Hi, a rental firm wants a folding crop-spraying quadcopter that it can hire out to growers and contractors. Plan on 2,000 a year. It carries 30 litres of spray, 30 kg. The firm already owns its battery packs, so it must fly on those: 14 cells, 51.8 V, 30 Ah, 10 kg, body 230 × 145 × 290 mm, good for 10.4 kW steady. With a full tank it should hover for 7.5 minutes on one pack. I also want total thrust of at least 1.7 times the full take-off weight, because people will fly it in gusts and pull up late.

It travels on a Euro pallet, so folded it has to stay within 1,200 × 800 mm and under 850 mm high. Two people lift it, so keep it under 45 kg with the battery in and the tank empty. Customers will be in a hurry and won't read the manual. Unfolding and swapping the battery must need no tools, and nobody should be able to take off with something left unlocked. Expect clumsy landings: it should survive a 3 g touchdown on one side with the tank full.

For the spraying itself, we need 14 litres a minute in total and droplets the pilot can set anywhere from 100 to 400 microns in flight, without changing parts. It has to hold its height over the crop and see obstacles ahead and behind. Everything gets pesticide and fertiliser on it and is hosed down between hires, and the tank has to come out for washing without taking the aircraft apart.

## Design

## What the brief turns into

Take-off mass is 40 kg plus 30 kg of spray, so 687 N, or 172 N a rotor. The motors can pull harder than that in a gust. I size the structure for 333 N a rotor, which is 1.94 times the weight.

- **Arm root:** 333 N × 0.67 m = 223 N m at the hinge pin.
- **Landing:** 70 kg × 3 g = 2,060 N on two feet. The rear one is nearer the middle and takes 345/595 of it, 1,195 N.
- **Energy:** 7.5 min at 10.4 kW = 1,300 Wh, from a pack of 1,554 Wh.

## Fitting 2.6 m of rotors on a pallet

The propellers are 1,092 mm across, on centres 1,499 mm apart across and 1,362 mm along. That leaves 270 mm between the front and rear discs.

| Choice | Taken | Rejected | Why it loses |
|---|---|---|---|
| Propeller | 1,092 mm | 800 mm | Induced power goes with 1/diameter: about 14 kW, and the packs give 10.4 |
| Arm fold | Sideways, along the frame | Downwards | The rear hinge is about 390 mm up and the arm is 670 mm long, so the legs would grow by 280 mm or more |
| Blades | Folding at the hub | Rigid | Folded motors sit about 407 mm from the middle; with 546 mm of blade beyond, the load is 1.9 m long |
| Tank | Between the side beams | Slung below them | The frame rises about 290 mm and puts the battery's top near 900 mm |
| Spray | Spinning discs | Pressure nozzles | Droplet size falls with roughly the cube root of pressure, so a 4:1 range asks for about 64:1 |

The front arms fold back and the rear arms fold forward. The hinge axes are twisted 20° to the frame, so the front tube passes about 100 mm above the side beam's centreline at mid-length and the rear tube as far below. Each snaps into a clip on the beam.

## Lifting 70 kg on four direct drives

The ideal hover power is 172^1.5 / √(2 × 1.225 × 0.937) = 1.49 kW a rotor. At 70% blade efficiency the shaft needs 2.1 kW. At an estimated 2,600 rpm that is 7.8 N m.

A 95 rpm/V outrunner gives 0.1 N m per amp and drives the hub directly. Hover therefore takes 78 A, and the controller's 150 A peak gives 15 N m. An 80 A controller would have 2 A to spare, so I take one rated at 120 A: 120 / 78 = 1.5 times the hover current. The blades' limit of 3,500 rpm caps thrust at 172 N × (3,500 / 2,600)² = 312 N a rotor, which the peak torque covers.

Each rotor runs on two 6902 bearings in one bore, 26 mm between centres. A head on the 15 mm shaft holds the lid down and a circlip under the lower bearing holds the shaft, so thrust doesn't rely on a press fit.

## Locking an arm by hand

The hinge pin is nearly upright, so it takes the thrust moment and the latch doesn't. The two bushes are 51 mm apart between centres: 223 N m / 0.051 m = 4.4 kN each, or 49 MPa on 10 × 9 mm.

The latch carries what tries to fold the arm. That is 15 N m of motor torque and about 19 N m from the hinge's 6° lean, so 34 N m / 0.090 m ≈ 380 N on its 6 mm pin. The pin seats 5° past centre, where load draws it shut. A sprung bolt then bites 3.2 mm under a keeper. A sensor sees the seated pin from 1 mm, and the flight controller refuses to arm until it sees all four.

The arm is a 50 × 46 mm carbon tube. At the socket's mouth it sees 333 N × 565 mm / 3,480 mm³ = 54 MPa.

## Frame and landing gear

The frame is a rectangle of 40 × 70 × 2 mm box beams on forged corner nodes, bonded and screwed. The weakest section is mid rear beam, where the battery leads enter: 333 N × 0.585 m = 195 N m on about 4,400 mm³, so 44 MPa.

Each side stands on one bent 32 × 2 mm hoop. A rear foot loads the bend behind it at about 85 mm: 1,195 N × 0.085 m / 1,331 mm³ = 76 MPa. Two crossbars tie the skids.

## Liquid from tank to disc

The tank is 278 mm wide below its shoulders, between beams 290 mm apart. It holds about 35 L inside, so 30 L leaves air space. It rests on four load cells, two with locating cones, and lifts out once two quick couplings and the plugs are undone.

Two pumps, rated at 8 L/min each, feed two discs under the rear rotors. A 100 mm disc at 11,500 rpm has a rim speed of 60 m/s. Full flow then takes 0.133 kg/s × 60² ≈ 480 W a disc.

## Materials and processes at 2,000 a year

| Pieces | Material | Process | What it asks |
|---|---|---|---|
| Beams | 6061-T6 | Sawn box tube | Rivet nuts for threads in 2 mm walls |
| Nodes, hinge forks, hubs | 6061-T6 | Drop forging, milled | 2–3° draft, stock on the seats |
| Arm and leg sockets, motor mounts, carriers, bell lids, levers, nozzle bases | A380 | Die casting, most with machined seats | Draft, even walls |
| Leg hoops | 6061-T6 | Bent soft, then aged | All bends in one plane |
| Blades, saddles, skid clamps, battery guides | PA6-GF30 | Injection moulding | Cored thick sections |
| Clips, discs | Acetal | Injection moulding | Springy or smooth sections |
| Pump bodies, nozzle shells | PP-GF30 | Injection moulding | Slides for crossing bores |
| Tank | HDPE | Rotational moulding | 3 mm wall, generous radii |
| Covers | PC-ABS, V0 grade at the tail | Injection moulding | 2.5 mm wall |

Arm tubes, the rotor motors' stators and magnet rings, controllers, pump and nozzle motors, bearings, radars, camera, load cells and flight modules are bought.

## Leads and hoses through a moving joint

The battery feeds copper busbars in a potted power board, and a fused 51.8 V supply runs to each nozzle. The contacts alone would also join in a pack that hasn't latched, so the pack's data lines pass through a switch behind the socket's latch. Until the pack is home it bends the latch 2 mm outward, which opens them, and without the pack's data the flight controller refuses to arm. Leads lie in two and a half loose turns inside each arm tube, which pay out the 45 mm that folding takes. The spray hose passes 28 mm from the hinge pin, so that it folds without a kink. Modules and plugs are sealed, since the covers only shed spray.

## Building and servicing it

1. Bond and screw the frame, then add forks, clips and landing gear.
2. Fit the power unit, battery guides and load cells.
3. Build each arm with its motor on the bench, then pin it into its fork.
4. Fit nozzles and nose, lower in the tested tank, and finish with propellers and battery.

An arm comes off with its hinge pin, once its leads and, at the rear, its hose are undone.

## Check against the brief

| Target | Verdict |
|---|---|
| 30 L, 30 kg | Met: about 35 L inside |
| The firm's own packs | Not shown: the bay takes the body, but I assumed the plug, side ribs, latch notch and data contacts. I need a pack or its drawings from the firm |
| Under 45 kg with battery | Met by the weight estimate, 40 kg |
| 7.5 min hover, 10.4 kW | To be tested: uses 84% of the pack. The motors take 190 A, or 9.8 kW, and the finest spray adds up to 1.0 kW, which passes 10.4 until the tank lightens. Disc speed must be held back until then, or the pack cleared for more |
| Thrust 1.7 × weight | To be tested: about 1.8 at the blades' 3,500 rpm limit. Even 1.7 takes 4 × 2.1 kW × 1.7^1.5 = 19 kW at the shafts, so the firm must first give the pack's peak rating |
| 1,200 × 800 × 850 mm | Met: about 1,000 × 700 × 752, latch levers open |
| No tools to unfold or swap the battery | Met: hand levers, folding blades, latched pack |
| No take-off unlocked | Missed in part: arming waits for the arms' latch pins and the battery's latch, but the latch bolts and the filler caps aren't sensed. Each of these needs its own sensor, whose place and lead are still to be worked out, and arming must wait for them all |
| 3 g on one side | To be tested: hoop at 76 MPa, sockets and screws unproven |
| 14 L/min | To be tested: pumps rated at 16 |
| 100–400 µm | To be tested, once the disc speeds for both ends at 7 L/min a disc are worked out. With a full tank, the finest end may also need the pack cleared for more than 10.4 kW |
| Height hold, obstacles | To be tested: front, rear and height radars |
| Spray and hosing | To be tested: PP, HDPE and FKM in the spray path, but the acetal discs and couplings and the nozzle bases' coated aluminium channels need checking against acid mixes |
| Tank out for washing | Met: it lifts straight out |

These weak spots stay open:

- A speed controller that overheats drops the aircraft. Full-load hover takes 78 A of the 120 A rating, but a hot-day hover test must still prove it. The 380 g that I allow for each is an estimate, and a heavier one adds weight to the arms.
- The finest droplets at full flow leave the nozzle motors almost no margin: 480 W of 500 W, before the disc's air drag. Add that drag to the sum before release; past 500 W, it takes a stronger motor.
- The blade's eye is highly stressed, an estimated 86 MPa at top speed against about 110, and needs a spin test. Before that it must be made thicker, by an amount to be worked out for fatigue, and the hub grows taller with it.
- Only its weight holds the tank down; the cones just keep it from sliding. It needs a hand latch to the frame on each side, sensed before arming, with enough play to keep the load cells true. Where these fit beside the folded arms and blades is still to be worked out.
- Losing one rotor brings the aircraft down. The flight controller holds it inside a mapped fence, and refuses to arm without one. The fence's distance from people is still to be worked out, from height, speed and how far a broken blade flies; it may leave some edges unsprayed.

The model that follows doesn't have the thicker blade eye, the tank's latches or the table's missing lock sensors yet. Please don't hire the aircraft out until all of them are in and tested, the pack is cleared for the peak power, the speed controllers have passed their hot-day hover and the fence's distance is set, because each one keeps it, or something it carries, from coming down on somebody.

design.py (build123d, millimetres) builds the pieces and their assembly, and ends with product, the parts list, where each made piece names the folder of its shop programs. Its other words: bodies: what moves as one, the first standing still; joins: how the copies of a body hold; joints: a tree, each at 0 in the pose drawn; stops: copies that meet at the end of a range; followers: pushed along until they touch; springs: their two ends; cables: drawn only; order: each copy with the way it comes from, and how far; show: about six seconds of the product at work; limbs: a latch, tab or flap that bends as part of its piece; carries: the load of its use; yearly: how many are made in a year; spec: the ratings, loads, sizes and flows of such a product; drives: what moves each axis; tools: tool points with their payload; balances: it walks, flies, swims or balances. Part 1 of 4:

FILE: design.py
"""Folding crop-spraying quadcopter, 30 litres. The nose points to -y; right is +x."""
from functools import cache
from math import acos, atan2, cos, degrees, hypot, radians, sin, sqrt, tan

from build123d import *


# Frame
FRAME_Z, FRAME_SLOPE = 455, 13.8
BEAM_W, BEAM_H, BEAM_WALL = 40, 70, 2
SIDE_BEAM_X, END_BEAM_Y = 165, 309
NODE_X, NODE_Y = 186, 279
NODE_HALF, NODE_HIGH, NODE_DEEP, NODE_BRANCH, NODE_WEB = 52, 37, 43, 66, 11
NODE_HOLLOW = [(-38, -23, 7), (95, -23), (95, 23), (-38, 23, 7)]
SPIGOT, SPIGOT_PLAY = 24, 0.15  # the play is the epoxy's bond line
SIDE_SPIGOT_SCREWS, END_SPIGOT_SCREWS = [(-17, 64), (-30, 64)], [(-78, -33), (-78, -21)]
FORGE_DRAFT, FORGE_STOCK, CAST_STOCK = 2, 1, 0.5
SHUT_OFF = 4  # the lean of the edges along which a mould's halves shut on each other
ROOT_R, NOTCH_ANGLE = 1.2, 40  # half a wall rounds the inside corners of mouldings that turn by more than this
SLOT_R = 10.5

# Arm hinge; u runs along the arm from the hinge pin, v to the side that it folds to
FORK_TWIST, ARM_SWEEP, ARM_LENGTH, ARM_OFFSET = 20, 38, 670, 15
FOLD = 90 + ARM_SWEEP
HINGE_AT, HINGE_D, BUSH_D = (45, 12), 10, 12
FORK_HIGH, FORK_SLOT, FORK_FLANGE, FORK_WALL, FORK_BACK, FORK_END = 40, 31.1, 8, -47.5, -55, 66
FORK_BOLTS = [(-8, 18), (-8, -18), (42, 16), (42, -16), (-42, 0)]
CABLE_WAY_Y, CABLE_WAY_D, HOSE_WRAP = 4, 30, 28  # the hose passes so far from the pin, and folds without a kink
FORK_POCKETS = [[(-10, -48), (10, -48), (10, -36), (-19, -36)], [(14, -48), (45, -48), (46, -36), (14, -36)],
                [(-22, -32), (10, -32), (10, -18), (-33, -18)], [(14, -32), (47, -32), (48, -18), (14, -18)],
                [(14, -14), (51, -14), (26, 12), (14, 11)], [(-36, -14), (-14, -14), (-14, 7), (-50, 3)]]
LUG = [(26, -48), (26, -54), (85, -79, 11), (93, -55, 8), (84, -48, 4)]
LUG_HIGH, LUG_SLOT = 31, 23.35
TUBE_D, TUBE_WALL, TUBE_START, TUBE_PAST = 50, 2, 16, 30
TUBE_PIN_U, TUBE_PIN_X, TUBE_PIN_HOLE = 72, -56, 5.1  # a screw through the wall clocks each end of the tube
SOCKET_R, SOCKET_COLLAR, SOCKET_SLEEVE, SOCKET_END, SOCKET_HIGH = 29.5, 31, 27.8, 105, 30
SOCKET_EAR, SOCKET_EAR_W, SOCKET_EAR_HIGH, SOCKET_SCREWS, SOCKET_SCREW_Z = (63, 89), 9, 39, (69, 83), 33.5
LATCH_AT, CAM_PIN_AT, LATCH_D, CAM_PIN, LEVER_HIGH, LEVER_WALL = (78, -62), (20, 7), 6, 45, 23, 3.5
OPEN_STOP = (46, -46.5)  # the tip of the set screw that takes up the latch's play
OVER_CENTRE, CAM_HALF, CAM_LAND, CAM_NOSE, SENSOR_PAD, SENSOR_WAY_D = 5, 6, 1, 4, -46.2, 5
LEVER_BACK = [(-12, -10), (25, -10), (57, 3), (127, 7)]
LEVER_EDGE = [(126.5, 17), (50, 17), (14, 14), (0, 6.6), (-6.6, 6.6, 6.5), (-6.8, -6.5), (-11.8, -6.5)]
LEVER_SIDE = [(-20, 24), (14, 24), (57, 11), (126, 10), (150, 8)]
LEVER_OPEN, BOLT_RIVET_U, BOLT_V, BOLT_END, BOLT_HALF = 60, 94, 12.5, 143, 5.4
BOLT_PIN_U, BOLT_PIN, BOLT_BITE, BOLT_TRAVEL, KEEPER = 44, 30, 3.2, 4, (34, 12)
BOLT_SPRING_AT, BOLT_SPRING_D, BOLT_SPRING_WIRE, BOLT_SPRING_TURNS = (54, 11), 4.5, 0.5, 14
BOLT_SPRING_FITTED, BOLT_SPRING_FREE = 20, 28
CLIP_Y, CLIP_W, CLIP_SCREWS = -48, 32, (-66, -90)
CLIP_LIP, CLIP_ROOT, CLIP_SPRING, CLIP_BEND = 21, -22, (-25.4, -29.9), 6.6  # the inner jaw gives 4 mm to the tube

# Pod; x runs outward along the tube from the motor's axis
MOUNT_FROM, MOUNT_TO, MOUNT_R, MOUNT_TOP, MOUNT_FIN, MOUNT_EAR = -45, 48, 29, 33, -42, 8.5
MOUNT_SCREWS, MOUNT_SCREW_Z, LENS_SCREW_X = (-30, 12), -35.5, 39
MOTOR_SCREWS = [(x, y) for x in (-13, 13) for y in (-35, 35)]
BELL_D, BELL_BORE, BELL_FROM, BELL_TO, MOTOR_TOP, VANES = 121, 117, 46, 72, 80, 18
STATOR_D, STATOR_BORE, STATOR_Z, STACK, SLOTS, POLES = 111, 76, 51, 15, 36, 42
SHAFT_D, BEARING_D, BEARING_W, BEARING_TOP, SHAFT_END, SHAFT_HEAD = 15, 28, 7, 66, 29.5, 19  # 6902
ESC_FROM, ESC_TO, ESC_W, ESC_TOP, ESC_LEAD_X = -192, -75, 50.6, 62, -92
ESC_FOOT_SCREWS = [(-67, -18), (-67, 18)]
SADDLE_FROM, SADDLE_TO, SADDLE_TOP, SADDLE_SCREWS, SADDLE_SCREW_Z = -170, -106, 39, (-163, -113), 33
BLADE_PIVOT, HUB_PAD, HUB_FOOT, BLADE_EYE, BLADE_ROOT, BLADE_WASHER, BRIDGE = 40, 13, 5, 38, 12, 1, 4
EYE_CORES, EYE_CORE_D, EYE_CORE_DEEP, EYE_CORE_CIRCLE = 14, 3, 9, 27  # blind holes from below
BLADE_PLAY = 0.2  # the bolt clamps the sleeve and leaves the blade free
HUB_TOWER = HUB_PAD + BLADE_ROOT + 2 * BLADE_WASHER + BLADE_PLAY
SLEEVE, FRICTION_RING = (8.2, 14, HUB_TOWER - HUB_PAD), (20, 3.5)
FRICTION_GROOVE, FRICTION_DEPTH = (19, 29), 2.7  # in the hub's pads, under the lower washers
HUB_SCREWS = [(x, y) for x in (-11, 11) for y in (-19, 19)]
# Blade stations: distance from the pivot, leading edge, trailing edge, pitch angle, thickness, rise
BLADE = [(8, 14.5, -14.5, 0, 10.6, 0), (35, 19, -23, 8, 8.4, 0), (70, 26, -38, 15, 6.6, 0), (110, 31, -48, 15.5, 6.5, 1),
         (160, 32, -47, 14, 6.5, 1.5), (240, 29, -40, 10.5, 6.2, 1.5), (330, 24, -31, 8.5, 5.2, 0.5), (420, 18, -22, 7, 3.8, -1),
         (480, 13, -16, 6.5, 2.7, -2.5), (506, 7, -13, 6, 2, -3)]
# The shank is cored from below: each slot's place across it, start and fan, and its floor's height and angle
SHANK_END, SHANK_SLOTS = 62, [(-10.2, 15, 3, -1, 0), (-4.5, 16, 4, 0, 0.8), (2.3, 16, 5, 0.3, 2.7), (8.8, 15, 6, 0.3, 4.5)]
BLADE_RANGE, STOW_SPLAY = (-123, 125), (2, -2, -4, 2)
HEADINGS = [(37, 136, 130), (98, 2.5, 7.5), (-5, -93, 98), (68, -17, -12)]

# Nozzle; heights from the knuckle's pivot
KNUCKLE_Z, KNUCKLE_R, KNUCKLE_W, KNUCKLE_REACH, STALK_D, STALK_IN = -93, 22, 12, 47, 22, 19
NOZZLE_RANGE, NOZZLE_STOW = (0, 95), 90
HANGER_SCREWS = [(x, y) for x in (-21, 21) for y in (-5, 5)]
SHELL_FOOT, MOTOR_FOOT, BASE_FOOT, CHANNEL_X, BARB_TOP = -134, -162, -176, 25, -68
HOSE_D, TAIL_D, BARB_D, TAIL_LENGTH, PORT_D = 12, 9, 10.2, 16, 10  # for a 12 x 8 hose
SHELL_SCREW_R, SHELL_SCREW_ANGLES = 35, (60, 180, 300)
DISC_D, DISC_Z, DISC_HUB = 100, -190, 15
SPINDLE_D, SPINDLE_FLAT, SPINDLE_STUD, HUB_END = 5, 2, 7.5, 3
DISC_SPINDLE, DISC_FLATS, DISC_STUD = 8, 6, 10.5

# Landing gear
LEG_D, LEG_WALL, LEG_BEND, LEG_SPLAY, LEG_X, LEG_SOCKET, LEG_SEAT = 32, 2, 80, 11.2, 148, 72, 10
LEG_KNEE, SKID_Z, SKID_FRONT, SKID_REAR = 105, 21, -485, 385
LEG_SCREWS, LEG_CLAMP_X, LEG_CLAMP_Z = [(-21, -15), (-21, 15), (22, -15), (22, 15)], 25, (-42, -56)
BAR_D, BAR_WALL, BAR_Y, BAR_PIVOT, BAR_FROM, BAR_SCREW, BAR_SLEEVE = 30, 1.5, (-166, 193), 31, 53, 69, 80
FOOT_Y, FOOT_LENGTH = (-345, 250), 44

# Nose; a facet is three points, and stands on both sides
COVER_WALL = 2.5
SEAM = [(61, 582), (87, 597), (193, 583), (260, 583)]
NOSE_PLAN = [(61, -468), (190, -425), (197, -405), (197, -250)]
TRAY_FACETS = [[(0, -468, 578), (61, -468, 578), (0, -444, 480)], [(61, -468, 578), (190, -425, 578), (61, -444, 480)],
               [(190, -425, 578), (197, -405, 578), (195, -385, 497)],
               [(0, -400, 479), (100, -400, 479), (0, -350, 479)], [(131, -400, 479), (196, -400, 496), (131, -350, 479)]]
CHIN, CHIN_FLOOR = [(46, 441), (59, 470), (80, 480), (81, 500)], 3
CHIN_BACK = [(-382, 430), (-350.6, 479), (-330.8, 510)]
RECESS_W, RECESS_Y, RECESS_TOP = 47.5, -428, 559
RADAR, RADAR_PANEL, RADAR_Z, RADAR_SCREWS = (90, 80, 22), 63, 484, [(x, z) for x in (-36, 36) for z in (-34, 34)]
HOOD_FACETS = [[(0, -468, 592), (61, -468, 592), (0, -456, 623)], [(61, -468, 599), (190, -425, 586), (60, -456, 623)],
               [(190, -425, 586), (197, -405, 586), (184, -415, 608)], [(197, -405, 586), (197, -300, 586), (190, -405, 606)]]
HOOD_ROWS = [(-480, [(59, 613), (120, 606), (150, 602), (205, 596)]), (-410, [(62, 640), (122, 624), (150, 616), (205, 604)]),
             (-340, [(66, 662), (122, 638), (150, 624), (205, 603)]), (-255, [(71, 681), (122, 650), (150, 626), (205, 593)])]
HOOD_END, ANTENNA_AT, ANTENNA_TOP = -264, (156, -340), 671
HOOD_SCREW, HOOD_SNAP_X, HOOD_SNAP_Z, HOOD_BARB, TRAY_BACK = (30, -455.5), 35, 576, 4.5, -311
CAMERA_AT, CAMERA_DIP, CAMERA_POST, CAMERA_SCREW_X = (0, -410, 417), 20, 24, 17.5

# Boards
BOARD_T, CARRIER_T, CARRIER, POWER_BOARD = 1.6, 2, (250, 72), (100, 54)
POST_ROWS, CARRIER_STAND, CARRIER_STUD, TRAY_WASHER = (-2, 29), 25, 10, (3.2, 9, 0.8)
CARRIER_POSTS = [(x, y) for x in (-89, -26, 26, 89) for y in POST_ROWS] + [(x, -29) for x in (-88, -22, 22, 88)]
POWER_POSTS, POWER_SCREWS = ([(x * half, y * 22) for x in (1, -1) for y in (1, -1)] for half in (45, 56.5))
POWER_STAND, CASE_WALL, POTTING_TOP, SENSOR_PLUG, POWER_SOCKET = 4, 2, 10, (15, 14, 12, 10), (22, 24, 14)
TAIL_SOCKETS = {name: (-32 + 16 * k, 19.5) for k, name in enumerate(("power", "radars", "battery", "meter", "tail bus"))}
NOZZLE_SOCKETS = [(-16, -19.5), (16, -19.5)]
POWER_PARTS = {"F1": (-35, -17.5), "F2": (35, -17.5), "F3": (-28, -17.5), "F4": (28, -17.5), "D1": (-3, -18), "C1": (3.5, -18), "R1": (41, -15.5)}
MODULES = {"Flight controller": (-57, 54), "Receiver": (0, 44), "Power module": (57, 54)}
MODULE_SCREW_INSET, MODULE_THREAD, RTK_AT, RTK_SIZE = 12, 7, (0, 13.5), (62, 24, 14)
RADIO_ANTENNA = (12, 60, 1)
ARM_PLUGS = [(110, -4), (-110, -4), (110, 20), (-110, 20)]
PLUGS = {name: (-99 + 22 * k, -25) for k, name in enumerate(
    ("payload", "weight 1", "weight 2", "tail bus", "level", "front radar", "camera", "weight 3", "weight 4", "power"))}
# Plugs at the battery's voltage are coded, so that they fit neither a sensor's socket nor each other's
CODED_PLUGS, SUPPLY_KEY, PUMP_KEY = {"power": "Supply plug", "payload": "Pump plug"}, -2, 2
BUSBAR, BUSBAR_Y, POWER_SOCKET_X, BATTERY_LEAD = (96, 10, 3), 7, 37, 4.2
TAIL_HALF, TAIL_DEEP, TAIL_SCREWS = 118, 72, [(x, y) for x in (-72, 72) for y in (-27, 27)]
TAIL_SLOT, FRONT_WAY_X, SMALL_RADAR_SCREW = (54, 95, 15), 72, 32
TRAY_WAY_D, WAY_D, SOCKET_WAY_D, BATTERY_WAY_D, DRAIN_D = 12.2, 25, 30, 35, 4

# Tank and pumps
TANK_WALL, TANK_GRIP, TANK_R, SHOULDER_Z = 3, 3.2, 14, 566
TANK_LOWER = [[(139, 30, 300), (139, 30, 500), (136, -255, 300)], [(0, -257, 560), (50, -257, 560), (0, -252, 300)],
              [(104, -252, 300), (104, -257, 560), (137, -215, 300)], [(0, 85, 300), (50, 85, 300), (0, 85, 500)],
              [(139, 30, 300), (139, 30, 500), (120, 85, 300)], [(0, -250, 289), (50, -250, 289), (0, 60, 282)],
              [(38, -250, 289), (124, -250, 309), (38, 60, 282)], [(120, -215, 304), (138, -215, 336), (122, 30, 298)],
              [(0, 30, 282.7), (50, 30, 282.7), (0, 85, 288)], [(0, 0, 600), (50, 0, 600), (0, 50, 600)]]
TANK_UPPER = [[(199, 30, 570), (199, 30, 600), (196, -255, 570)], [(0, -259, 570), (50, -259, 570), (0, -259, 660)],
              [(150, -259, 570), (150, -259, 660), (197, -200, 570)], [(0, 88, 570), (50, 88, 570), (0, 88, 600)],
              [(199, 30, 570), (199, 30, 600), (165, 88, 570)], [(0, 0, SHOULDER_Z), (50, 0, SHOULDER_Z), (0, 50, SHOULDER_Z)],
              [(0, -127, 708), (50, -127, 708), (0, -205, 708)], [(0, -205, 708), (50, -205, 708), (0, -259, 678)],
              [(0, -127, 708), (50, -127, 708), (0, 88, 660)], [(105, -127, 708), (198, -127, 634), (104, -205, 708)],
              [(105, -127, 708), (198, -127, 634), (199, 30, 606)], [(68, -205, 708), (150, -225, 678), (72, -259, 678)]]
TANK_RIDGE, TANK_FALL, TANK_GROOVE = (0, -127, 708), 12.6, [(24, -11, 8), (48, 14)]
CAP_AT, CAP_LEAN, CAP_HALF, CAP_HIGH, COLLAR_HALF, COLLAR_FOOT, NECK_HALF, NECK_TOP = (126, -127, 741), 9.5, 65, 12, 61.5, -32, 57.5, -16
CATCH_LIP = [(-63.4, -14.5), (-73, -19), (-73, -21.4), (-71.5, -21.4), (-71, -20.4), (-63.4, -17)]
FILLER_D, COLLAR_SCREW, CAP_HINGE, CAP_OPEN = 80, 41, (70, -17), 130
GASKET, GASKET_SQUEEZE, CATCH_BEND, VENT_AT = (90, 103, 4), 0.32, 5.5, (23, -22)
PUMP_AT, PIPE_D, PIPE_END, SUMP_D, OUTLET_Z = (0, 30, 229), 31, 46, 50, 38
PIPE_THREAD, PIPE_PITCH, PIPE_BORE = 24, 1.5, 17  # M24 x 1.5
UNION_D, UNION_HIGH, UNION_RIBS = 48, 17, 18
UNION_THREAD, UNION_SPIGOT, UNION_DEEP, UNION_BACK, UNION_LIP = 36, 25, 13, 20, 3  # M36 x 1.5
UNION_GROOVE, UNION_SEAL, OUTLET_PILOT = (23.9, 1.3), (22, 2), 24.5  # DIN 471, 25 mm
PUMP_D, PUMP_INLET, PUMP_SEAT, PUMP_END, PUMP_BARB, PUMP_TAIL, PUMP_SCREW = 52, PIPE_END - UNION_DEEP, 78, 131, 69, 48, 28.5
SEAL_LEAD, SEAL_LEAD_ANGLE, SEAL_EDGE = 1.5, 20, 0.5  # the lead-in for a 2 mm O-ring, ISO 3601-2
PUMP_NOSE, PUMP_GROOVE = 5, (1.3, 4)  # from the motor's shoulder
GAUGE_AT, GAUGE_SOCKET = (4, -252.2, 310), (4.5, 10)
SEAT_Y, CELL_HIGH, SEAT_SCREW, CELL_SCREW, DIMPLE_D, DIMPLE_DEEP = (-152, PUMP_AT[1]), 14, 33, 12.5, 22, 15
DIMPLE_FLANK = 12

# Battery bay
BATTERY, BATTERY_Y, BATTERY_FOOT, GUIDE_SCREWS = (230, 145, 290), 192, -105, (-20, 20)
GUIDE_TOP, GUIDE_MOUTH, GUIDE_FLARE, GUIDE_ROOT_R, BATTERY_CATCH, BATTERY_BARB = 32, 20, 5, 1.5, 48, 2
BATTERY_SOCKET_SCREW, METER_SCREW, METER_PORTS, METER_PORT_END, COUPLING_END, VALVE_END = 42, 39, (9, 28), 60, 82, 98

X, Y, Z = Vector(1, 0, 0), Vector(0, 1, 0), Vector(0, 0, 1)
CUT, KEEP = Mode.SUBTRACT, Mode.INTERSECT
SIDES = (1, -1)
PITCH = {3: 0.5, 4: 0.7, 5: 0.8, 6: 1, 8: 1.25}


# Sketches and features

def slope(angle):
    return tan(radians(angle))


def polar(r, angle):
    return r * cos(radians(angle)), r * sin(radians(angle))


def spot(place, *point):
    return (place * Pos(*point)).position


def way(place, *direction):
    return (spot(place, *direction) - place.position).normalized()


def rect(x0, x1, y0, y1, r=0):
    return [(x0, y0, r), (x1, y0, r), (x1, y1, r), (x0, y1, r)]


def centred(w, h, r=0):
    return rect(-w / 2, w / 2, -h / 2, h / 2, r)


def both_sides(half):
    return [*half, *[(-p[0], *p[1:]) for p in reversed(half)]]


def both_edges(half):
    return [*half, *[(p[0], -p[1], *p[2:]) for p in reversed(half)]]


def cushion(half):
    """A square with bowed sides and round corners."""
    c, r, bow = half - 4, half - 50, 300
    return [(half, 0, bow), (c, c, r), (0, half, bow), (-c, c, r), (-half, 0, bow), (-c, -c, r), (0, -half, bow), (c, -c, r)]


def outline(points, inset=0):
    """The sketch of a polygon of (x, y) or (x, y, corner radius), moved inward by inset."""
    if sum(a[0] * b[1] - a[1] * b[0] for a, b in zip(points, [*points[1:], points[0]])) < 0:
        points = points[::-1]
    corners = []
    for k, point in enumerate(points):
        before, here, after = (Vector(*points[(k + i) % len(points)][:2]) for i in (-1, 0, 1))
        a, b = (here - before).normalized(), (after - here).normalized()
        here += Z.cross(a + b) * (inset / (1 + a.dot(b)))
        if len(point) < 3 or not point[2]:
            corners.append([here])
            continue
        r = max(point[2] - inset * (1 if a.cross(b).Z > 0 else -1), 0.5)
        half = acos(a.dot(b)) / 2
        corners.append([here - a * r * tan(half), here + (b - a).normalized() * (r / cos(half) - r), here + b * r * tan(half)])
    edges = []
    for corner, following in zip(corners, [*corners[1:], corners[0]]):
        if len(corner) == 3:
            edges.append(Edge.make_three_point_arc(*corner))
        if (following[0] - corner[-1]).length > 1e-6:
            edges.append(Edge.make_line(corner[-1], following[0]))
    return Face(Wire(edges))


def pad(points, z0, z1, draft=0, plane=Plane.XY, mode=Mode.ADD, inset=0):
    """Extrudes an outline from z0 to z1 of the plane; with draft it narrows towards z1."""
    sign = 1 if z1 > z0 else -1
    sketch = outline([(p[0], sign * p[1], *p[2:]) for p in points], inset)
    solid = extrude(sketch, abs(z1 - z0), taper=draft, mode=Mode.PRIVATE)
    add(solid.moved(plane.location * Pos(0, 0, z0) * Rot(90 - 90 * sign, 0, 0)), mode=mode)


def twin_pad(points, half, draft, plane=Plane.XY):
    """A pad to both sides of a parting plane."""
    for side in SIDES:
        pad(points, 0, side * half, draft, plane)


def turned(profile, plane=Plane.XY, mode=Mode.ADD):
    """Revolves a profile of (radius, height) about the plane's normal."""
    add(revolve(Plane.XZ * outline(profile), Axis.Z, mode=Mode.PRIVATE).moved(plane.location), mode=mode)


def boss(d, z0, z1, draft=0, at=(0, 0), plane=Plane.XY, mode=Mode.ADD):
    """A round pad, d across at z0."""
    tip = d / 2 - abs(z1 - z0) * slope(draft)
    turned([(0, z0), (d / 2, z0), (tip, z1), (0, z1)], Plane(plane.location * Pos(*at)), mode)


def ring(bore, d, z0, z1, plane=Plane.XY, mode=Mode.ADD):
    turned(rect(bore / 2, d / 2, z0, z1), plane, mode)


def notches(part):
    """The part's sharp inside edges."""
    faces, found = {}, ShapeList()
    for face in part.faces():
        for edge in face.edges():
            faces.setdefault(edge, []).append(face)
    for edge in part.edges():
        middle = edge.position_at(0.5)
        a, b = (faces[edge][k].normal_at(middle) for k in (0, -1))
        if a.get_angle(b) > NOTCH_ANGLE and part.solid().is_inside(middle + (a - b) * 0.05):
            found.append(edge)
    return found


def hole(at, along, d, depth, **more):
    """A drilled hole; depth runs to the drill's tip."""
    return dict(at=Vector(at), along=Vector(along), d=d, depth=depth, **more)


def tapped(at, along, size, length):
    return hole(at, along, round(size - PITCH[size] + 0.01, 1), length + 2 * PITCH[size] + 0.3 * size, tap=size, tap_depth=length)


def nut_hole(at, along, size):
    """The countersunk hole for a blind rivet nut."""
    return hole(at, along, size + 2, 6, countersink=size + 3)


def reamed(at, along, d, depth):
    return hole(at, along, round(d - 0.2, 1), depth, ream=d)


def drill(holes):
    for h in holes:
        r, plane = h.get("ream", h["d"]) / 2, Plane(h["at"], z_dir=h["along"])
        mouth = [(h["tap"] / 2, -1), (h["tap"] / 2, h["tap_depth"]), (r, h["tap_depth"])] if "tap" in h else [(r, -1)]
        turned([(0, -1), *mouth, (r, h["depth"] - 0.6 * r), (0, h["depth"])], plane, CUT)
        if "countersink" in h:
            boss(h["countersink"], 0, r / 2, 45, plane=plane, mode=CUT)


def hose_tail(plane):
    """A barbed tail whose tip lies on the plane; the clamp sits behind the barb."""
    turned([(0, 0), (TAIL_D / 2 - 0.3, 0), (BARB_D / 2, -4.5), (TAIL_D / 2, -4.7), (TAIL_D / 2, -TAIL_LENGTH), (0, -TAIL_LENGTH)], plane)


def faceted(facets, inside, inset=0, radius=0):
    """The convex body behind the facets and their mirror images, with rounded edges."""
    with BuildPart() as body:
        with Locations(inside):
            Box(900, 900, 900)
        for facet in facets:
            for side in SIDES:
                a, b, c = (Vector(side * x, y, z) for x, y, z in facet)
                normal = (b - a).cross(c - a).normalized()
                normal *= 1 if normal.dot(Vector(inside) - a) > 0 else -1
                if side > 0 or abs(normal.X) > 1e-6:
                    split(bisect_by=Plane(a + normal * (inset + radius), z_dir=normal))
        if radius:
            offset(amount=radius, kind=Kind.ARC)
    return body.part


# Frames of reference

FRAME = Pos(0, 0, FRAME_Z) * Rot(-FRAME_SLOPE, 0, 0)
CORNERS = ("front right", "front left", "rear right", "rear left")
FLANKS = [corner.split()[1] for corner in CORNERS]
HAND, UPRIGHT, SPIN = (1, -1, 1, -1), (1, -1, -1, 1), (-1, 1, 1, -1)
CORNER_TURNS = (Rot(0, 0, 0), Rot(0, 180, 0), Rot(180, 0, 0), Rot(0, 0, 180))
NODES = [FRAME * turn * Pos(NODE_X, -NODE_Y, 0) for turn in CORNER_TURNS]
FORKS = [node * Rot(hand * FORK_TWIST, 0, 0) for node, hand in zip(NODES, HAND)]
HINGE = Pos(*HINGE_AT) * Rot(0, 0, -ARM_SWEEP)
ARMS = [fork * HINGE for fork in FORKS]
PODS = [Plane(spot(arm, ARM_LENGTH, -ARM_OFFSET), way(arm, 1, 0), Z - way(arm, 1, 0) * way(arm, 1, 0).Z).location for arm in ARMS]
TUBE_AXIS = Plane((0, -ARM_OFFSET, 0), Y, X)
FORK_SIDE = Plane(HINGE * Plane.XZ.location)
CLIP_X = NODE_X + HINGE_AT[0] + ARM_OFFSET
CLIP_FOOT = SIDE_BEAM_X + BEAM_W / 2 - CLIP_X
CLIP = Rot(FORK_TWIST, 0, 0) * Pos(CLIP_X, CLIP_Y, NODE_Y * sin(radians(FORK_TWIST)))
LEG_DROP = NODE_HIGH - (NODE_X - NODE_WEB - LEG_X) * slope(FORGE_DRAFT)
HOOPS = [FRAME * Pos(side * LEG_X, 0, -LEG_DROP) * Rot(0, -side * LEG_SPLAY, 0) for side in SIDES]
BEAM_FACE = END_BEAM_Y + BEAM_W / 2
NOSE = FRAME * Plane((0, -BEAM_FACE, 0), X, -Y).location
TAIL = FRAME * Plane((0, BEAM_FACE, 0), -X, Y).location
CAPS = [Pos(side * CAP_AT[0], *CAP_AT[1:]) * Rot(0, side * CAP_LEAN, 0) for side in SIDES]
FRONT_RADAR = Pos(0, RECESS_Y, RADAR_Z) * Rot(91, 0, 0)
REAR_RADAR = Pos(0, 7, TAIL_DEEP) * Rot(-FRAME_SLOPE, 0, 0)
HEIGHT_RADAR = Pos(0, -BEAM_H / 2, 0) * Rot(90 - FRAME_SLOPE, 0, 0) * Pos(0, 42, 0)


# Frame

SIDE_BEAM_HALF, END_BEAM_HALF = NODE_Y - NODE_HALF, NODE_X - NODE_BRANCH
SPIGOT_W, SPIGOT_H = (size - 2 * (BEAM_WALL + SPIGOT_PLAY) for size in (BEAM_W, BEAM_H))
SIDE_SPIGOT = Plane((SIDE_BEAM_X - NODE_X, NODE_HALF, 0), X, Y)
END_SPIGOT = Plane((-NODE_BRANCH, NODE_Y - END_BEAM_Y, 0), Y, -X)


def beam_top(y):
    """How far along the frame its top face is at that distance from the middle."""
    return y / cos(radians(FRAME_SLOPE)) - BEAM_H / 2 * slope(FRAME_SLOPE)


def side_beam_holes(side):
    holes = [hole((side * (NODE_X + x - SIDE_BEAM_X), end * (NODE_Y - y), up * BEAM_H / 2), Z * -up, 5.5, 6)
             for x, y in SIDE_SPIGOT_SCREWS for end in SIDES for up in SIDES]
    clips = [spot(CLIP, CLIP_FOOT, 0, z) * end for z in CLIP_SCREWS for end in SIDES]
    holes += [nut_hole((side * BEAM_W / 2, p.Y, p.Z), X * -side, 4) for p in clips]
    holes += [nut_hole((0, beam_top(y) + end * SEAT_SCREW, BEAM_H / 2), -Z, 4) for y in SEAT_Y for end in SIDES]
    holes += [hole((0, beam_top(y), BEAM_H / 2), -Z, 8, 7) for y in SEAT_Y]
    return holes + [nut_hole((-side * BEAM_W / 2, BATTERY_Y, z), X * side, 4) for z in GUIDE_SCREWS]


def end_beam_holes(end):
    holes = [hole((side * (NODE_X + x), end * (NODE_Y - y - END_BEAM_Y), up * BEAM_H / 2), Z * -up, 5.5, 6)
             for x, y in END_SPIGOT_SCREWS for side in SIDES for up in SIDES]
    holes += [nut_hole((x, end * BEAM_W / 2, z), Y * -end, 3) for x, z in (POWER_SCREWS if end > 0 else CARRIER_POSTS)]
    if end < 0:
        return holes + [hole((side * FRONT_WAY_X, 0, BEAM_H / 2), -Z, WAY_D, 12) for side in SIDES]
    holes += [nut_hole((x, BEAM_W / 2, z), -Y, 4) for x, z in TAIL_SCREWS]
    holes += [nut_hole((side * x, 0, up * BEAM_H / 2), Z * -up, 4) for x, up in ((BATTERY_SOCKET_SCREW, 1), (METER_SCREW, -1)) for side in SIDES]
    return holes + [hole((0, 0, BEAM_H / 2), -Z, SOCKET_WAY_D, 13), hole((0, BEAM_W / 2, 0), -Y, BATTERY_WAY_D, 15), hole((0, 0, -BEAM_H / 2), Z, 8, 7)]


def box_tube(half, plane):
    pad(centred(BEAM_W, BEAM_H, BEAM_WALL), -half, half, plane=plane)
    pad(centred(BEAM_W, BEAM_H), -half, half, plane=plane, mode=CUT, inset=BEAM_WALL)


def make_side_beam_right():
    with BuildPart() as beam:
        box_tube(SIDE_BEAM_HALF, Plane.XZ)
        drill(side_beam_holes(1))
    return beam.part


def make_side_beam_left():
    return mirror(make_side_beam_right(), Plane.YZ)


def make_front_beam():
    with BuildPart() as beam:
        box_tube(END_BEAM_HALF, Plane.YZ)
        drill(end_beam_holes(-1))
    return beam.part


def make_rear_beam():
    near, far, half = TAIL_SLOT
    with BuildPart() as beam:
        box_tube(END_BEAM_HALF, Plane.YZ)
        for side in SIDES:
            pad(rect(side * near, side * far, -half, half, 8), -BEAM_W, 0, plane=Plane.XZ, mode=CUT)
        drill(end_beam_holes(1))
    return beam.part


def node_face(hand, y, z):
    """A point of the fork's flange on the node's outer face."""
    return spot(Rot(hand * FORK_TWIST, 0, 0), 0, y, z)


def leg_screw_z(x):
    """The node's underside, along the leg, beside the leg's axis."""
    return -x * slope(LEG_SPLAY + FORGE_DRAFT)


def node_holes(hand):
    leg = Pos(LEG_X - NODE_X, NODE_Y - END_BEAM_Y, -LEG_DROP) * Rot(0, -LEG_SPLAY, 0)
    holes = [tapped(node_face(hand, y, z), -X, 6, 14) for y, z in FORK_BOLTS]
    for up in SIDES:
        flip = lambda v: Vector(v.X, v.Y, up * v.Z)
        holes += [tapped((x, y, up * SPIGOT_H / 2), Z * -up, 5, 12) for x, y in SIDE_SPIGOT_SCREWS + END_SPIGOT_SCREWS]
        holes += [tapped(flip(spot(leg, x, y, leg_screw_z(x))), flip(way(leg, 0, 0, 1)), 5, 8 if x > 0 else 13) for x, y in LEG_SCREWS]
    return holes


@cache
def node_forging():
    end, tip = NODE_HALF + SPIGOT + 2 * FORGE_STOCK, -NODE_BRANCH - SPIGOT - FORGE_STOCK
    with BuildPart() as node:
        for x in (FORGE_STOCK, -NODE_DEEP):
            pad(rect(-NODE_HALF, end, -NODE_HIGH, NODE_HIGH, 5), -NODE_WEB, x, FORGE_DRAFT, Plane.YZ)
        pad(rect(-NODE_HALF, -8, -NODE_HIGH, NODE_HIGH, 5), -NODE_WEB, tip, FORGE_DRAFT, Plane.YZ)
        pad(NODE_HOLLOW, tip, -NODE_WEB, FORGE_DRAFT, Plane.YZ, CUT, (tip + NODE_WEB) * slope(FORGE_DRAFT))
    return node.part


def make_node_a():
    with BuildPart() as node:
        add(node_forging())
        split(bisect_by=Plane.YZ, keep=Keep.BOTTOM)
        for plane in (SIDE_SPIGOT, END_SPIGOT):
            with BuildPart(mode=CUT):
                pad(centred(BEAM_W + 16, BEAM_H + 16), 0, SPIGOT + 5, plane=plane)
                pad(centred(SPIGOT_W, SPIGOT_H, 2), 0, SPIGOT - 1, plane=plane, mode=CUT)
                pad(centred(SPIGOT_W, SPIGOT_H, 2), SPIGOT - 1, SPIGOT, 45, plane, CUT)
        boss(CABLE_WAY_D, 1, -NODE_WEB - 1, at=tuple(node_face(1, CABLE_WAY_Y, 0))[1:], plane=Plane.YZ, mode=CUT)
        drill(node_holes(1))
    return node.part


def make_node_b():
    return mirror(make_node_a(), Plane.XY)


CLIP_JAW = [(17, 20), (17, 35, 3), (-26, 35, 4), (-45, 18, 4), (-45, -12, 6), (CLIP_FOOT, -41, 4)]
CLIP_FINGER = [(CLIP_ROOT - 3.5, CLIP_SPRING[1], 3), (5, CLIP_SPRING[1], 14), (14.5, -25.5, 4), (23, -29.4, 1), (25, -26.5, 1), (25, -18)]
CLIP_HOLES = [hole((CLIP_FOOT + 4.5, 0, z), -X, 4.5, 8) for z in CLIP_SCREWS]


def make_arm_clip_right(drilled=True):
    front, back, jaw = CLIP_W / 2, -CLIP_W / 2, TUBE_D / 2 + 0.1
    with BuildPart() as clip:
        pad([*CLIP_JAW, (CLIP_FOOT, -98), (CLIP_FOOT + 4, -98), (CLIP_FOOT + 4, -58, 3), *CLIP_FINGER], front, back, 0.5, Plane.XZ)
        boss(TUBE_D + CLIP_W * 2 * slope(0.5), back, front, 0.5, plane=Plane.XZ, mode=CUT)
        mouth = [(0, jaw), (12, jaw, 5), (28, jaw + 6), (28, -CLIP_LIP - 6), (14.5, -CLIP_LIP, 2), (0, -CLIP_LIP)]
        pad(mouth, back, front, 0.5, Plane.XZ, CUT, -CLIP_W * slope(0.5))
        pad(rect(CLIP_ROOT - 2, 2, CLIP_SPRING[0], 0.6 - CLIP_LIP, 1.5), back, front, 0.5, Plane.XZ, CUT)  # frees the inner jaw
        for pocket in ([(-9, 27.5), (13, 27.5), (13, 32.3), (-9, 32.3)],
                       [(-12, 32), (-25, 32), (-33, 25), (-23, 15.8), (-18, 21.6), (-12, 25.4)], [(-35.5, 22.5), (-42, 17), (-42, 1.5), (-28.4, 1.5), (-25, 13.2)],
                       [(-42, -1.5), (-42, -13), (-46, -20.5), (-27.5, -20.5), (-22.6, -16.4), (-25.8, -11), (-27.6, -5), (-27.9, -1.5)],
                       [(-47.5, -23), (-52.5, -32), (-32.3, -32), (-26.7, -27.5), (-26.7, -23)], [(-54, -34.6), (-58, -42), (-58, -55.4), (-34.6, -34.6)]):
            pad([(*p, ROOT_R + 0.4) for p in pocket], back, front - 3, 0.5, Plane.XZ, CUT)
        pad([(CLIP_FOOT + 1, -97), (CLIP_FOOT + 5.5, -97), (-34, -40), (-36, -38), (CLIP_FOOT + 1, -45)], front, front - 3, 0.5, Plane.XZ)  # the foot's gusset
        fillet(notches(clip.part).filter_by(Plane.XZ), ROOT_R)
        if drilled:
            drill(CLIP_HOLES)
    return clip.part


def make_arm_clip_left(drilled=True):
    return mirror(make_arm_clip_right(drilled), Plane.XZ)


# Arm hinge

def from_arm(u, v, r=0):
    return (*tuple(spot(HINGE, u, v))[:2], r)


FORK_NOOK = (FORK_FLANGE - HINGE_AT[0] - FORK_WALL * sin(radians(ARM_SWEEP))) / cos(radians(ARM_SWEEP))
FORK_FLANGE_SLOT = (from_arm(FORK_NOOK, FORK_WALL)[1], 66, -FORK_SLOT, FORK_SLOT)
FORK_WALL_SLOT = (FORK_NOOK, 70, -FORK_SLOT, FORK_SLOT)
FORK_LUG_SLOTS = [((16, 106, -LUG_SLOT, LUG_SLOT), -FORK_BACK + 0.1), ((FORK_END, 106, -LUG_SLOT, LUG_SLOT), 46)]
FORK_HOLES = [reamed((*HINGE_AT, FORK_HIGH), -Z, HINGE_D, 2 * FORK_HIGH + 6), tapped(spot(HINGE, OPEN_STOP[0], -FORK_LUG_SLOTS[0][1]), way(HINGE, Y), 6, 10),
              *[hole(spot(HINGE, *LATCH_AT, up * LUG_HIGH), Z * -up, 6.1, 12) for up in SIDES]]


@cache
def fork_forging():
    with BuildPart() as fork:
        pad([(-3, -NODE_HALF, 3), (10, -NODE_HALF, 3), (10, -30.45, 2), from_arm(50, FORK_BACK, 4), from_arm(55, -8, 8), from_arm(28, 18, 10), (8, NODE_HALF, 6), (-3, NODE_HALF, 3)],
            0, FORK_HIGH, FORGE_DRAFT)
        pad(LUG, 0, LUG_HIGH, FORGE_DRAFT, Plane(HINGE))
        for pocket in FORK_POCKETS:
            pad([(*p, 2.5) for p in pocket], FORK_HIGH, FORK_HIGH - 4, 7, Plane(HINGE), CUT)
        pad([(50, -56, 1.5), (69, -66, 2), (69, -53, 2), (56, -53, 2)], LUG_HIGH, LUG_HIGH - 2.5, 7, Plane(HINGE), CUT)
        mirror(about=Plane.XY)
    return fork.part


def make_hinge_fork():
    with BuildPart() as fork:
        add(fork_forging())
        split(bisect_by=Plane.YZ)
        pad(rect(*FORK_FLANGE_SLOT, SLOT_R), FORK_FLANGE, 100, plane=Plane.YZ, mode=CUT)
        pad(rect(*FORK_WALL_SLOT, SLOT_R), -FORK_WALL, -30, plane=FORK_SIDE, mode=CUT)
        for slot, floor in FORK_LUG_SLOTS:
            pad(rect(*slot, SLOT_R), floor, 90, plane=FORK_SIDE, mode=CUT)
        boss(14, FORK_FLANGE, 70, at=FORK_BOLTS[-1], plane=Plane.YZ, mode=CUT)
        boss(CABLE_WAY_D, -1, FORK_FLANGE + 1, at=(CABLE_WAY_Y, 0), plane=Plane.YZ, mode=CUT)
        for at in FORK_BOLTS:
            boss(6.6, -1, FORK_FLANGE + 1, at=at, plane=Plane.YZ, mode=CUT)
        drill(FORK_HOLES)
    return fork.part


LATCH = Pos(*LATCH_AT)
CAM = LATCH * Pos(*CAM_PIN_AT) * Rot(0, 0, degrees(atan2(CAM_PIN_AT[1], CAM_PIN_AT[0])) + OVER_CENTRE)
CROOK_FAR, CAM_FOOT = LATCH_D / 2 + 1, -CAM_LAND - CAM_NOSE
LOCK_SENSOR = Pos(83, SENSOR_PAD) * Rot(-1, 0, 0) * Pos(0, 0, CAM_HALF + 4.5) * Plane.XZ.location
SOCKET_HOLES = [h for u in SOCKET_SCREWS for up in SIDES for h in (
    hole((u, SOCKET_EAR_W - ARM_OFFSET, up * SOCKET_SCREW_Z), -Y, 4.5, SOCKET_EAR_W + 0.5),
    tapped((u, -SOCKET_EAR_W - ARM_OFFSET, up * SOCKET_SCREW_Z), Y, 4, SOCKET_EAR_W))]
SOCKET_HOLES += [tapped((TUBE_PIN_U, SOCKET_COLLAR - ARM_OFFSET), -Y, 5, SOCKET_COLLAR - TUBE_D / 2 + 2),
                 hole((TUBE_PIN_U, -SOCKET_COLLAR - ARM_OFFSET), Y, SENSOR_WAY_D, 9), tapped(LOCK_SENSOR.position, way(LOCK_SENSOR, -Z), 3, 9)]


def cam_block():
    """The cam, whose face leans past centre so that the arm's load draws the pin into the crook, and the bolt's keeper."""
    r, stock, (u, v) = LATCH_D / 2 - CAST_STOCK, CAST_STOCK, KEEPER
    crook = [(-13, CAM_FOOT - stock, 2), (-r, CAM_FOOT - stock, CAM_NOSE + stock), (-r, r, r), (CROOK_FAR - stock, r, r), (CROOK_FAR - stock, -1.3, 1)]
    keeper = [(u, v - 4.7, 1.5), (u, v), (u - 4, v, 0.5), (u - 4, 17.5), (22.5, 25), (0, 25), (0, 15)]
    twin_pad([(*tuple(spot(place, *p[:2]))[:2], *p[2:]) for place, points in ((CAM, crook), (LATCH, keeper)) for p in points], CAM_HALF, 1)
    for up in SIDES:
        pad([(9.3, 4.5, 0.8), (12, 4.5, 0.8), (12, 11, 1), (16, 14, 1), (25, 14, 1.5), (25, 18, 1.5), (12.5, 18, 1), (12.5, 15.5, 0.5), (5.5, 15.5, 1.5)], up * CAM_HALF, up * 2, 2, Plane(LATCH), CUT)


def socket_slit(mode=Mode.ADD):
    pad(centred(4, 90), SOCKET_END, 45, 0.8, TUBE_AXIS, mode)


def make_arm_socket(machined=True):
    r = TUBE_D / 2
    with BuildPart() as socket:
        turned([(0, 0), (SOCKET_R - 1.5, 0), (SOCKET_R, TUBE_START), (SOCKET_R, SOCKET_EAR[0] - 1), (SOCKET_COLLAR, SOCKET_EAR[0] - 0.5),
                (SOCKET_COLLAR, SOCKET_EAR[1] + 0.5), (SOCKET_SLEEVE, SOCKET_EAR[1] + 1), (SOCKET_SLEEVE, SOCKET_END), (0, SOCKET_END)], TUBE_AXIS)
        ear = SOCKET_EAR_W + (SOCKET_SCREW_Z - 3.5) * slope(1)
        twin_pad(rect(*SOCKET_EAR, -ARM_OFFSET - ear, -ARM_OFFSET + ear, 2.5), SOCKET_EAR_HIGH, 1)
        twin_pad(rect(OPEN_STOP[0] - 7, OPEN_STOP[0] + 7, OPEN_STOP[1], -41, 1.5), 5, 1)  # the open stop
        twin_pad(rect(77, 89, SENSOR_PAD, -34, 1.5), CAM_HALF + 9, 1)  # the lock sensor's seat
        cam_block()
        turned([(0, -1), (22, -1), (22.4, TUBE_START + CAST_STOCK), (r - 1.6, TUBE_START + CAST_STOCK), (r - 0.3, SOCKET_END + 1), (0, SOCKET_END + 1)], TUBE_AXIS, CUT)
        socket_slit(CUT)
        for up in SIDES:
            boss(23, 0, up * (SOCKET_HIGH + CAST_STOCK), 1.5)
        for up in SIDES:
            boss(BUSH_D - 0.6, up * (SOCKET_HIGH + CAST_STOCK), 0, 1.2, mode=CUT)
        if machined:
            turned([(0, TUBE_START), (r, TUBE_START), (r, SOCKET_END - 0.4), (r + 0.4, SOCKET_END), (0, SOCKET_END)], TUBE_AXIS, CUT)
            for up in SIDES:
                boss(24, up * SOCKET_HIGH, up * (SOCKET_HIGH + 1), mode=CUT)
            boss(BUSH_D, -FORK_HIGH, FORK_HIGH, mode=CUT)
            pin = LATCH_D / 2
            pad([(CROOK_FAR, -12), (CROOK_FAR, pin, pin), (-pin, pin, pin), (-pin, CAM_FOOT, CAM_NOSE), (-16, CAM_FOOT), (-16, -12)],
                -CAM_HALF, CAM_HALF, plane=Plane(CAM), mode=CUT)
            drill(SOCKET_HOLES)
    return socket.part


LEVER_HOLES = [hole((0, 0, LEVER_HIGH), -Z, 6.1, 2 * LEVER_HIGH + 4), reamed((*CAM_PIN_AT, LEVER_HIGH), -Z, LATCH_D - 0.03, 2 * LEVER_HIGH + 4),
               hole((BOLT_RIVET_U, BOLT_V, 10.2), -Z, 3.1, 24), *[hole((BOLT_PIN_U, BOLT_V, up * BOLT_PIN / 2), Z * -up, 2.95, 8) for up in SIDES]]


def make_latch_lever(machined=True):
    with BuildPart() as lever:
        pad(LEVER_BACK + LEVER_EDGE, -30, 30)
        pad(both_edges(LEVER_SIDE), 10, -20, 1, Plane.XZ, KEEP)
        with BuildPart(mode=CUT):
            pad([(-15, -10 + LEVER_WALL), *[(u, v + LEVER_WALL) for u, v in LEVER_BACK[1:3]], (130, 10.7), (130, 22), (-15, 22)], -30, 30)
            pad(both_edges(LEVER_SIDE), -20, 10, 1.5, Plane.XZ, KEEP, LEVER_WALL + 0.5)
        seat = BOLT_SPRING_AT[0] + BOLT_SPRING_FITTED
        pad(rect(seat - 0.1, seat + 3, -8, 8), -7, -12.6, 1.5, Plane.XZ)  # the spring's seat
        pad(rect(BOLT_RIVET_U - 3.5, BOLT_RIVET_U + 3.5, -4, 4, 1), -12, 0, 1.5, Plane.XZ, CUT)
        if machined:
            pad(rect(-30, 160, -30, 30), -LEVER_HIGH, LEVER_HIGH, mode=KEEP)
            drill(LEVER_HOLES)
    return lever.part


def bolt_slot(u):
    return rect(u - BOLT_TRAVEL - 1.5, u + 1.5, BOLT_V - 1.6, BOLT_V + 1.6, 1.4)


def make_latch_bolt():
    """The second lock: it slides in the lever and springs under the socket's keeper; a thumb draws it back by its tail."""
    tip, under, (shoulder, axis) = KEEPER[0] - BOLT_BITE, KEEPER[1] + 0.3, BOLT_SPRING_AT
    with BuildPart() as bolt:
        pad([(tip, under), (KEEPER[0] + 2, under, 1), (KEEPER[0] + 5, 8, 1), (shoulder, 8), (shoulder, 13.8, 0.5), (82, 13.8, 1), (85, 9.5, 1), (97.5, 9.5, 1), (99.5, 11.2, 1),
             (BOLT_END - 4, 11.2, 1), (BOLT_END - 3.5, 7, 1), (BOLT_END, 7, 1), (BOLT_END, 15.2, 2), (100, 15.2, 1), (97.5, 16.8), (tip + 1.2, 16.8), (tip, under + 0.7)], 0, BOLT_HALF, 0.5)
        pad(rect(shoulder - 1, shoulder + 9, axis - 1.1, axis + 1.1, 0.6), 0, 1.1, 1)  # the spring's prong
        boss(4, BOLT_HALF, 0, 1, (shoulder - 4.2, BOLT_V), mode=CUT)
        for u in (BOLT_PIN_U, BOLT_RIVET_U):
            pad(bolt_slot(u), BOLT_HALF, 0, 0.5, mode=CUT, inset=-BOLT_HALF * slope(0.5))
        mirror(about=Plane.XY)
    return bolt.part


def make_bolt_spring():
    wire, long = BOLT_SPRING_WIRE, BOLT_SPRING_FITTED - BOLT_SPRING_WIRE
    with BuildPart() as spring:
        with BuildLine():
            coil = Helix(long / BOLT_SPRING_TURNS, long, (BOLT_SPRING_D - wire) / 2, (0, 0, wire / 2))
        with BuildSketch(Plane(coil @ 0, z_dir=coil % 0)):
            Circle(wire / 2)
        sweep(path=coil, is_frenet=True)
    return spring.part

def arm_tube(k):
    """The pin holes stand the motor upright on its twisted hinge; the two arms of a side share a tube."""
    with BuildPart() as tube:
        ring(TUBE_D - 2 * TUBE_WALL, TUBE_D, TUBE_START - ARM_LENGTH, TUBE_PAST, Plane.YZ)
        boss(22, 0, TUBE_D, at=(ESC_LEAD_X, 0), mode=CUT)
        boss(TUBE_PIN_HOLE, 0, TUBE_D, at=(TUBE_PIN_X, 0), mode=CUT)
        boss(TUBE_PIN_HOLE, -TUBE_D, TUBE_D, at=(TUBE_PIN_U, 0), plane=Plane(PODS[k].inverse() * ARMS[k] * Plane.XZ.location), mode=CUT)
    return tube.part


def make_arm_tube_right():
    return arm_tube(0)


def make_arm_tube_left():
    return arm_tube(1)


# Landing gear

def hoop_point(y):
    """The skid's centre at that y, in the plane of the right hoop."""
    origin, along, up = HOOPS[0].position, way(HOOPS[0], 0, 1, 0), way(HOOPS[0], 0, 0, 1)
    dy, dz, det = y - origin.Y, SKID_Z - origin.Z, along.Y * up.Z - along.Z * up.Y
    return Vector(0, (dy * up.Z - dz * up.Y) / det, (along.Y * dz - along.Z * dy) / det)


def skid_x(y):
    return spot(HOOPS[0], hoop_point(y)).X


HOOP = [Vector(0, -END_BEAM_Y, -LEG_SEAT), Vector(0, -END_BEAM_Y, -LEG_KNEE), hoop_point(SKID_FRONT),
        hoop_point(SKID_REAR), Vector(0, END_BEAM_Y, -LEG_KNEE), Vector(0, END_BEAM_Y, -LEG_SEAT)]
SKID_TOE = degrees(atan2(skid_x(0) - skid_x(100), 100))
SKID_CLAMPS = [[Pos(side * skid_x(y), y, SKID_Z) * Rot(0, 90 - 90 * side, 0) for side in SIDES] for y in BAR_Y]
SKID = Rot(0, 0, SKID_TOE)
SKID_RIVETS = (-22, 22)


def hoop_holes(k):
    places = [HOOPS[k].inverse() * clamps[k] * SKID for clamps in SKID_CLAMPS]
    return [hole(spot(place, -LEG_D / 2, y), way(place, 1, 0), 4.1, 6) for place in places for y in SKID_RIVETS]


def make_leg_hoop_right():
    with BuildPart() as hoop:
        with BuildLine() as path:
            FilletPolyline(*HOOP, radius=LEG_BEND)
        with BuildSketch(Plane(HOOP[0])):
            Circle(LEG_D / 2)
            Circle(LEG_D / 2 - LEG_WALL, mode=CUT)
        sweep(path=path.wire())
        drill(hoop_holes(0))
    return hoop.part


def make_leg_hoop_left():
    return mirror(make_leg_hoop_right(), Plane.YZ)


LEG_PLATE = Plane(Rot(0, LEG_SPLAY + FORGE_DRAFT, 0))
LEG_BOSS, LEG_EAR = 6, 7.2
LEG_SOCKET_HOLES = [hole((x, y, leg_screw_z(x) - LEG_BOSS), Z, 5.5, 11) for x, y in LEG_SCREWS] + [h for z in LEG_CLAMP_Z for h in (
    hole((LEG_CLAMP_X, (6 - z) * slope(1) - 8, z), Y, 4.5, LEG_EAR + 0.5), tapped((LEG_CLAMP_X, LEG_EAR, z), -Y, 4, LEG_EAR))]


def make_leg_socket(machined=True):
    with BuildPart() as socket:
        pad(rect(-28, 33, -21.5, 21.5, 6), 8, -14, 1.5)
        split(bisect_by=LEG_PLATE.offset(-4))
        boss(41, 8, -LEG_SOCKET, 1)
        pad(rect(14, 31.5, -8, 8, 2.5), 8, -62, 1)
        with BuildPart():
            pad(rect(-27.8, -14, -3.2, 3.2), 8, -68, 1)
            pad([(-29, 8), (-29, -46), (-18, -68), (-10, -68), (-10, 8)], -5, 5, plane=Plane.XZ, mode=KEEP)
        for x, y in LEG_SCREWS:
            boss(11.5, 8, leg_screw_z(x) - LEG_BOSS, 1.5, (x, y))
        split(bisect_by=LEG_PLATE, keep=Keep.BOTTOM)
        boss(LEG_D - 0.6, -LEG_SOCKET, -LEG_SEAT - CAST_STOCK, 1, mode=CUT)
        boss(28, 8, -LEG_SEAT - 1, 2, mode=CUT)
        pad(rect(10, 35, -1.8, 1.8), -LEG_SOCKET, -26, 1, mode=CUT)
        pad(rect(19.5, 28.5, -4.8, 4.8, 2), 0, -22, 2, mode=CUT)
        if machined:
            boss(LEG_D, -LEG_SOCKET, -LEG_SEAT, mode=CUT)
            boss(LEG_D + 0.8, -LEG_SOCKET, 1 - LEG_SOCKET, 45, mode=CUT)
            drill(LEG_SOCKET_HOLES)
    return socket.part


SKID_CLAMP_HOLES = [hole((-BAR_PIVOT, -12.2, 0), Y, 5.3, 28)] + [hole(spot(SKID, -20, y), way(SKID, X), 4.1, 7) for y in SKID_RIVETS]


def make_skid_clamp(drilled=True):
    skid, across = Plane(SKID * Plane.XZ.location), Plane(SKID * Plane.YZ.location)
    with BuildPart() as clamp:
        boss(LEG_D + 7, -30, 30, plane=skid)
        pad(centred(59, 46, 4), -4, -25, 3.5, across, KEEP)
        with BuildPart():
            for side in SIDES:
                pad(rect(side * 8, side * 12.3, -20, 20), -8, -46, 0.5, Plane.YZ)
            pad(both_edges([(-8, 17.5), (-44, 13, 12)]), -15, 15, plane=Plane.XZ, mode=KEEP)
        for y in SKID_RIVETS:
            boss(10, -16, -20, 4, (y, 0), across)
        boss(LEG_D, -35, 35, plane=skid, mode=CUT)
        if drilled:
            drill(SKID_CLAMP_HOLES)
    return clamp.part


BAR_END_HOLES = [hole((-BAR_PIVOT, -8, 0), Y, 5.3, 20), hole((-BAR_SCREW, -18.2, 0), Y, 5.3, 41)]


def make_bar_end(drilled=True):
    with BuildPart() as end:
        boss(36.6, -BAR_SLEEVE, 4 - BAR_FROM, 0.5, plane=Plane.YZ)
        pad(centred(16.2, 27, 3), 4 - BAR_FROM, -22, 0.5, Plane.YZ)
        boss(BAR_D + 0.55, -BAR_SLEEVE, -BAR_FROM, 0.5, plane=Plane.YZ, mode=CUT)
        pad(centred(9, 20, 1.5), -BAR_FROM, -25, 0.5, Plane.YZ, CUT)
        if drilled:
            drill(BAR_END_HOLES)
    return end.part


def bar_holes(y):
    return [hole((side * (skid_x(y) - BAR_SCREW), -BAR_D / 2, 0), Y, 5.3, BAR_D + 4) for side in SIDES]


def crossbar(y):
    with BuildPart() as bar:
        ring(BAR_D - 2 * BAR_WALL, BAR_D, BAR_FROM - skid_x(y), skid_x(y) - BAR_FROM, Plane.YZ)
        drill(bar_holes(y))
    return bar.part


def make_front_crossbar():
    return crossbar(BAR_Y[0])


def make_rear_crossbar():
    return crossbar(BAR_Y[1])


def make_foot():
    half = FOOT_LENGTH / 2
    with BuildPart() as foot:
        turned(both_edges([(LEG_D / 2, half), (SKID_Z - 2, half), (SKID_Z, half - 4)]))
        pad(rect(-14.5, 14.5, 0, 30), -half, half, mode=CUT)
    return foot.part


# Motor pod

MOUNT_HOLES = ([h for x in MOUNT_SCREWS for h in (hole((x, -MOUNT_EAR, MOUNT_SCREW_Z), Y, 5.5, MOUNT_EAR + 1), tapped((x, MOUNT_EAR, MOUNT_SCREW_Z), -Y, 5, MOUNT_EAR))]
               + [tapped((LENS_SCREW_X, side * MOUNT_R, 0), Y * -side, 3, 6) for side in SIDES]
               + [tapped((x, y, MOUNT_FIN), Z, 3, 7) for x, y in HANGER_SCREWS]
               + [hole((x, y, MOUNT_TOP), -Z, 4.5, 9) for x, y in MOTOR_SCREWS]
               + [tapped((x, y, MOUNT_TOP), -Z, 4, 8) for x, y in ESC_FOOT_SCREWS] + [tapped((TUBE_PIN_X, 0, MOUNT_TOP), -Z, 5, 8)])
MOUNT_UNDERSIDE, MOUNT_WELL = 27, centred(86, 34, 9)


def make_motor_mount(machined=True):
    r, top = TUBE_D / 2, MOUNT_TOP + 1.2
    with BuildPart() as mount:
        boss(96, 20, 40)
        pad(both_edges([(-20, 34), (-74, 25, 4)])[:2] + [(-75, 0)] + both_edges([(-20, 34), (-74, 25, 4)])[2:], 20, 40)
        with BuildPart(mode=KEEP):
            twin_pad(rect(-90, 60, MOUNT_UNDERSIDE, top), 50, 1, Plane.XZ)
        turned([(0, MOUNT_FROM), (MOUNT_R - 1, MOUNT_FROM), (MOUNT_R - 1, -22), (MOUNT_R, -20), (MOUNT_R, -14), (MOUNT_R - 0.8, -13), (MOUNT_R - 0.8, 20),
                (MOUNT_R, 21), (MOUNT_R, MOUNT_TO), (0, MOUNT_TO)], Plane.YZ)
        with BuildPart():
            for x in (-25, 0, 25):
                twin_pad(rect(x - 2.2, x + 2.2, 0, 30), 40, 1, Plane.XZ)
            pad(both_sides([(25, 8), (39, 29)]), -40, 40, plane=Plane.YZ, mode=KEEP)
        twin_pad([(MOUNT_FROM + 1, -24), (-37, MOUNT_FIN - CAST_STOCK, 3), (42, MOUNT_FIN - CAST_STOCK, 3), (MOUNT_TO - 1, -24)], MOUNT_EAR, 1.5, Plane.XZ)
        pad(MOUNT_WELL, top, SHAFT_END - 1, 3, mode=CUT)
        for side in SIDES:  # two lands shut the lower bearing in
            pad(rect(-3, 3, side * 12.2, side * 19, 1), SHAFT_END - 1, top, 3)
        for end in (MOUNT_FROM, MOUNT_TO):
            boss(TUBE_D - 2.4 + 2 * abs(end) * slope(1), end, 0, 1, plane=Plane.YZ, mode=CUT)
            pad(rect(-1.2, 1.2, -50, -15), end, 0, 1, Plane.YZ, CUT, -abs(end) * slope(1))
        if machined:
            split(bisect_by=Plane.XY.offset(MOUNT_TOP), keep=Keep.BOTTOM)
            split(bisect_by=Plane.XY.offset(MOUNT_FIN))
            turned([(0, MOUNT_FROM), (r, MOUNT_FROM), (r, MOUNT_TO - 0.4), (r + 0.4, MOUNT_TO), (0, MOUNT_TO)], Plane.YZ, CUT)
            drill(MOUNT_HOLES)
    return mount.part


CARRIER_HOLES = [tapped((x, y, MOUNT_TOP), Z, 4, 10) for x, y in MOTOR_SCREWS]
CARRIER_R, CARRIER_RIM, CARRIER_LIP, CARRIER_EDGE, BEARING_SEAT = 50, 39, 24, 0.5, BEARING_D - 0.02
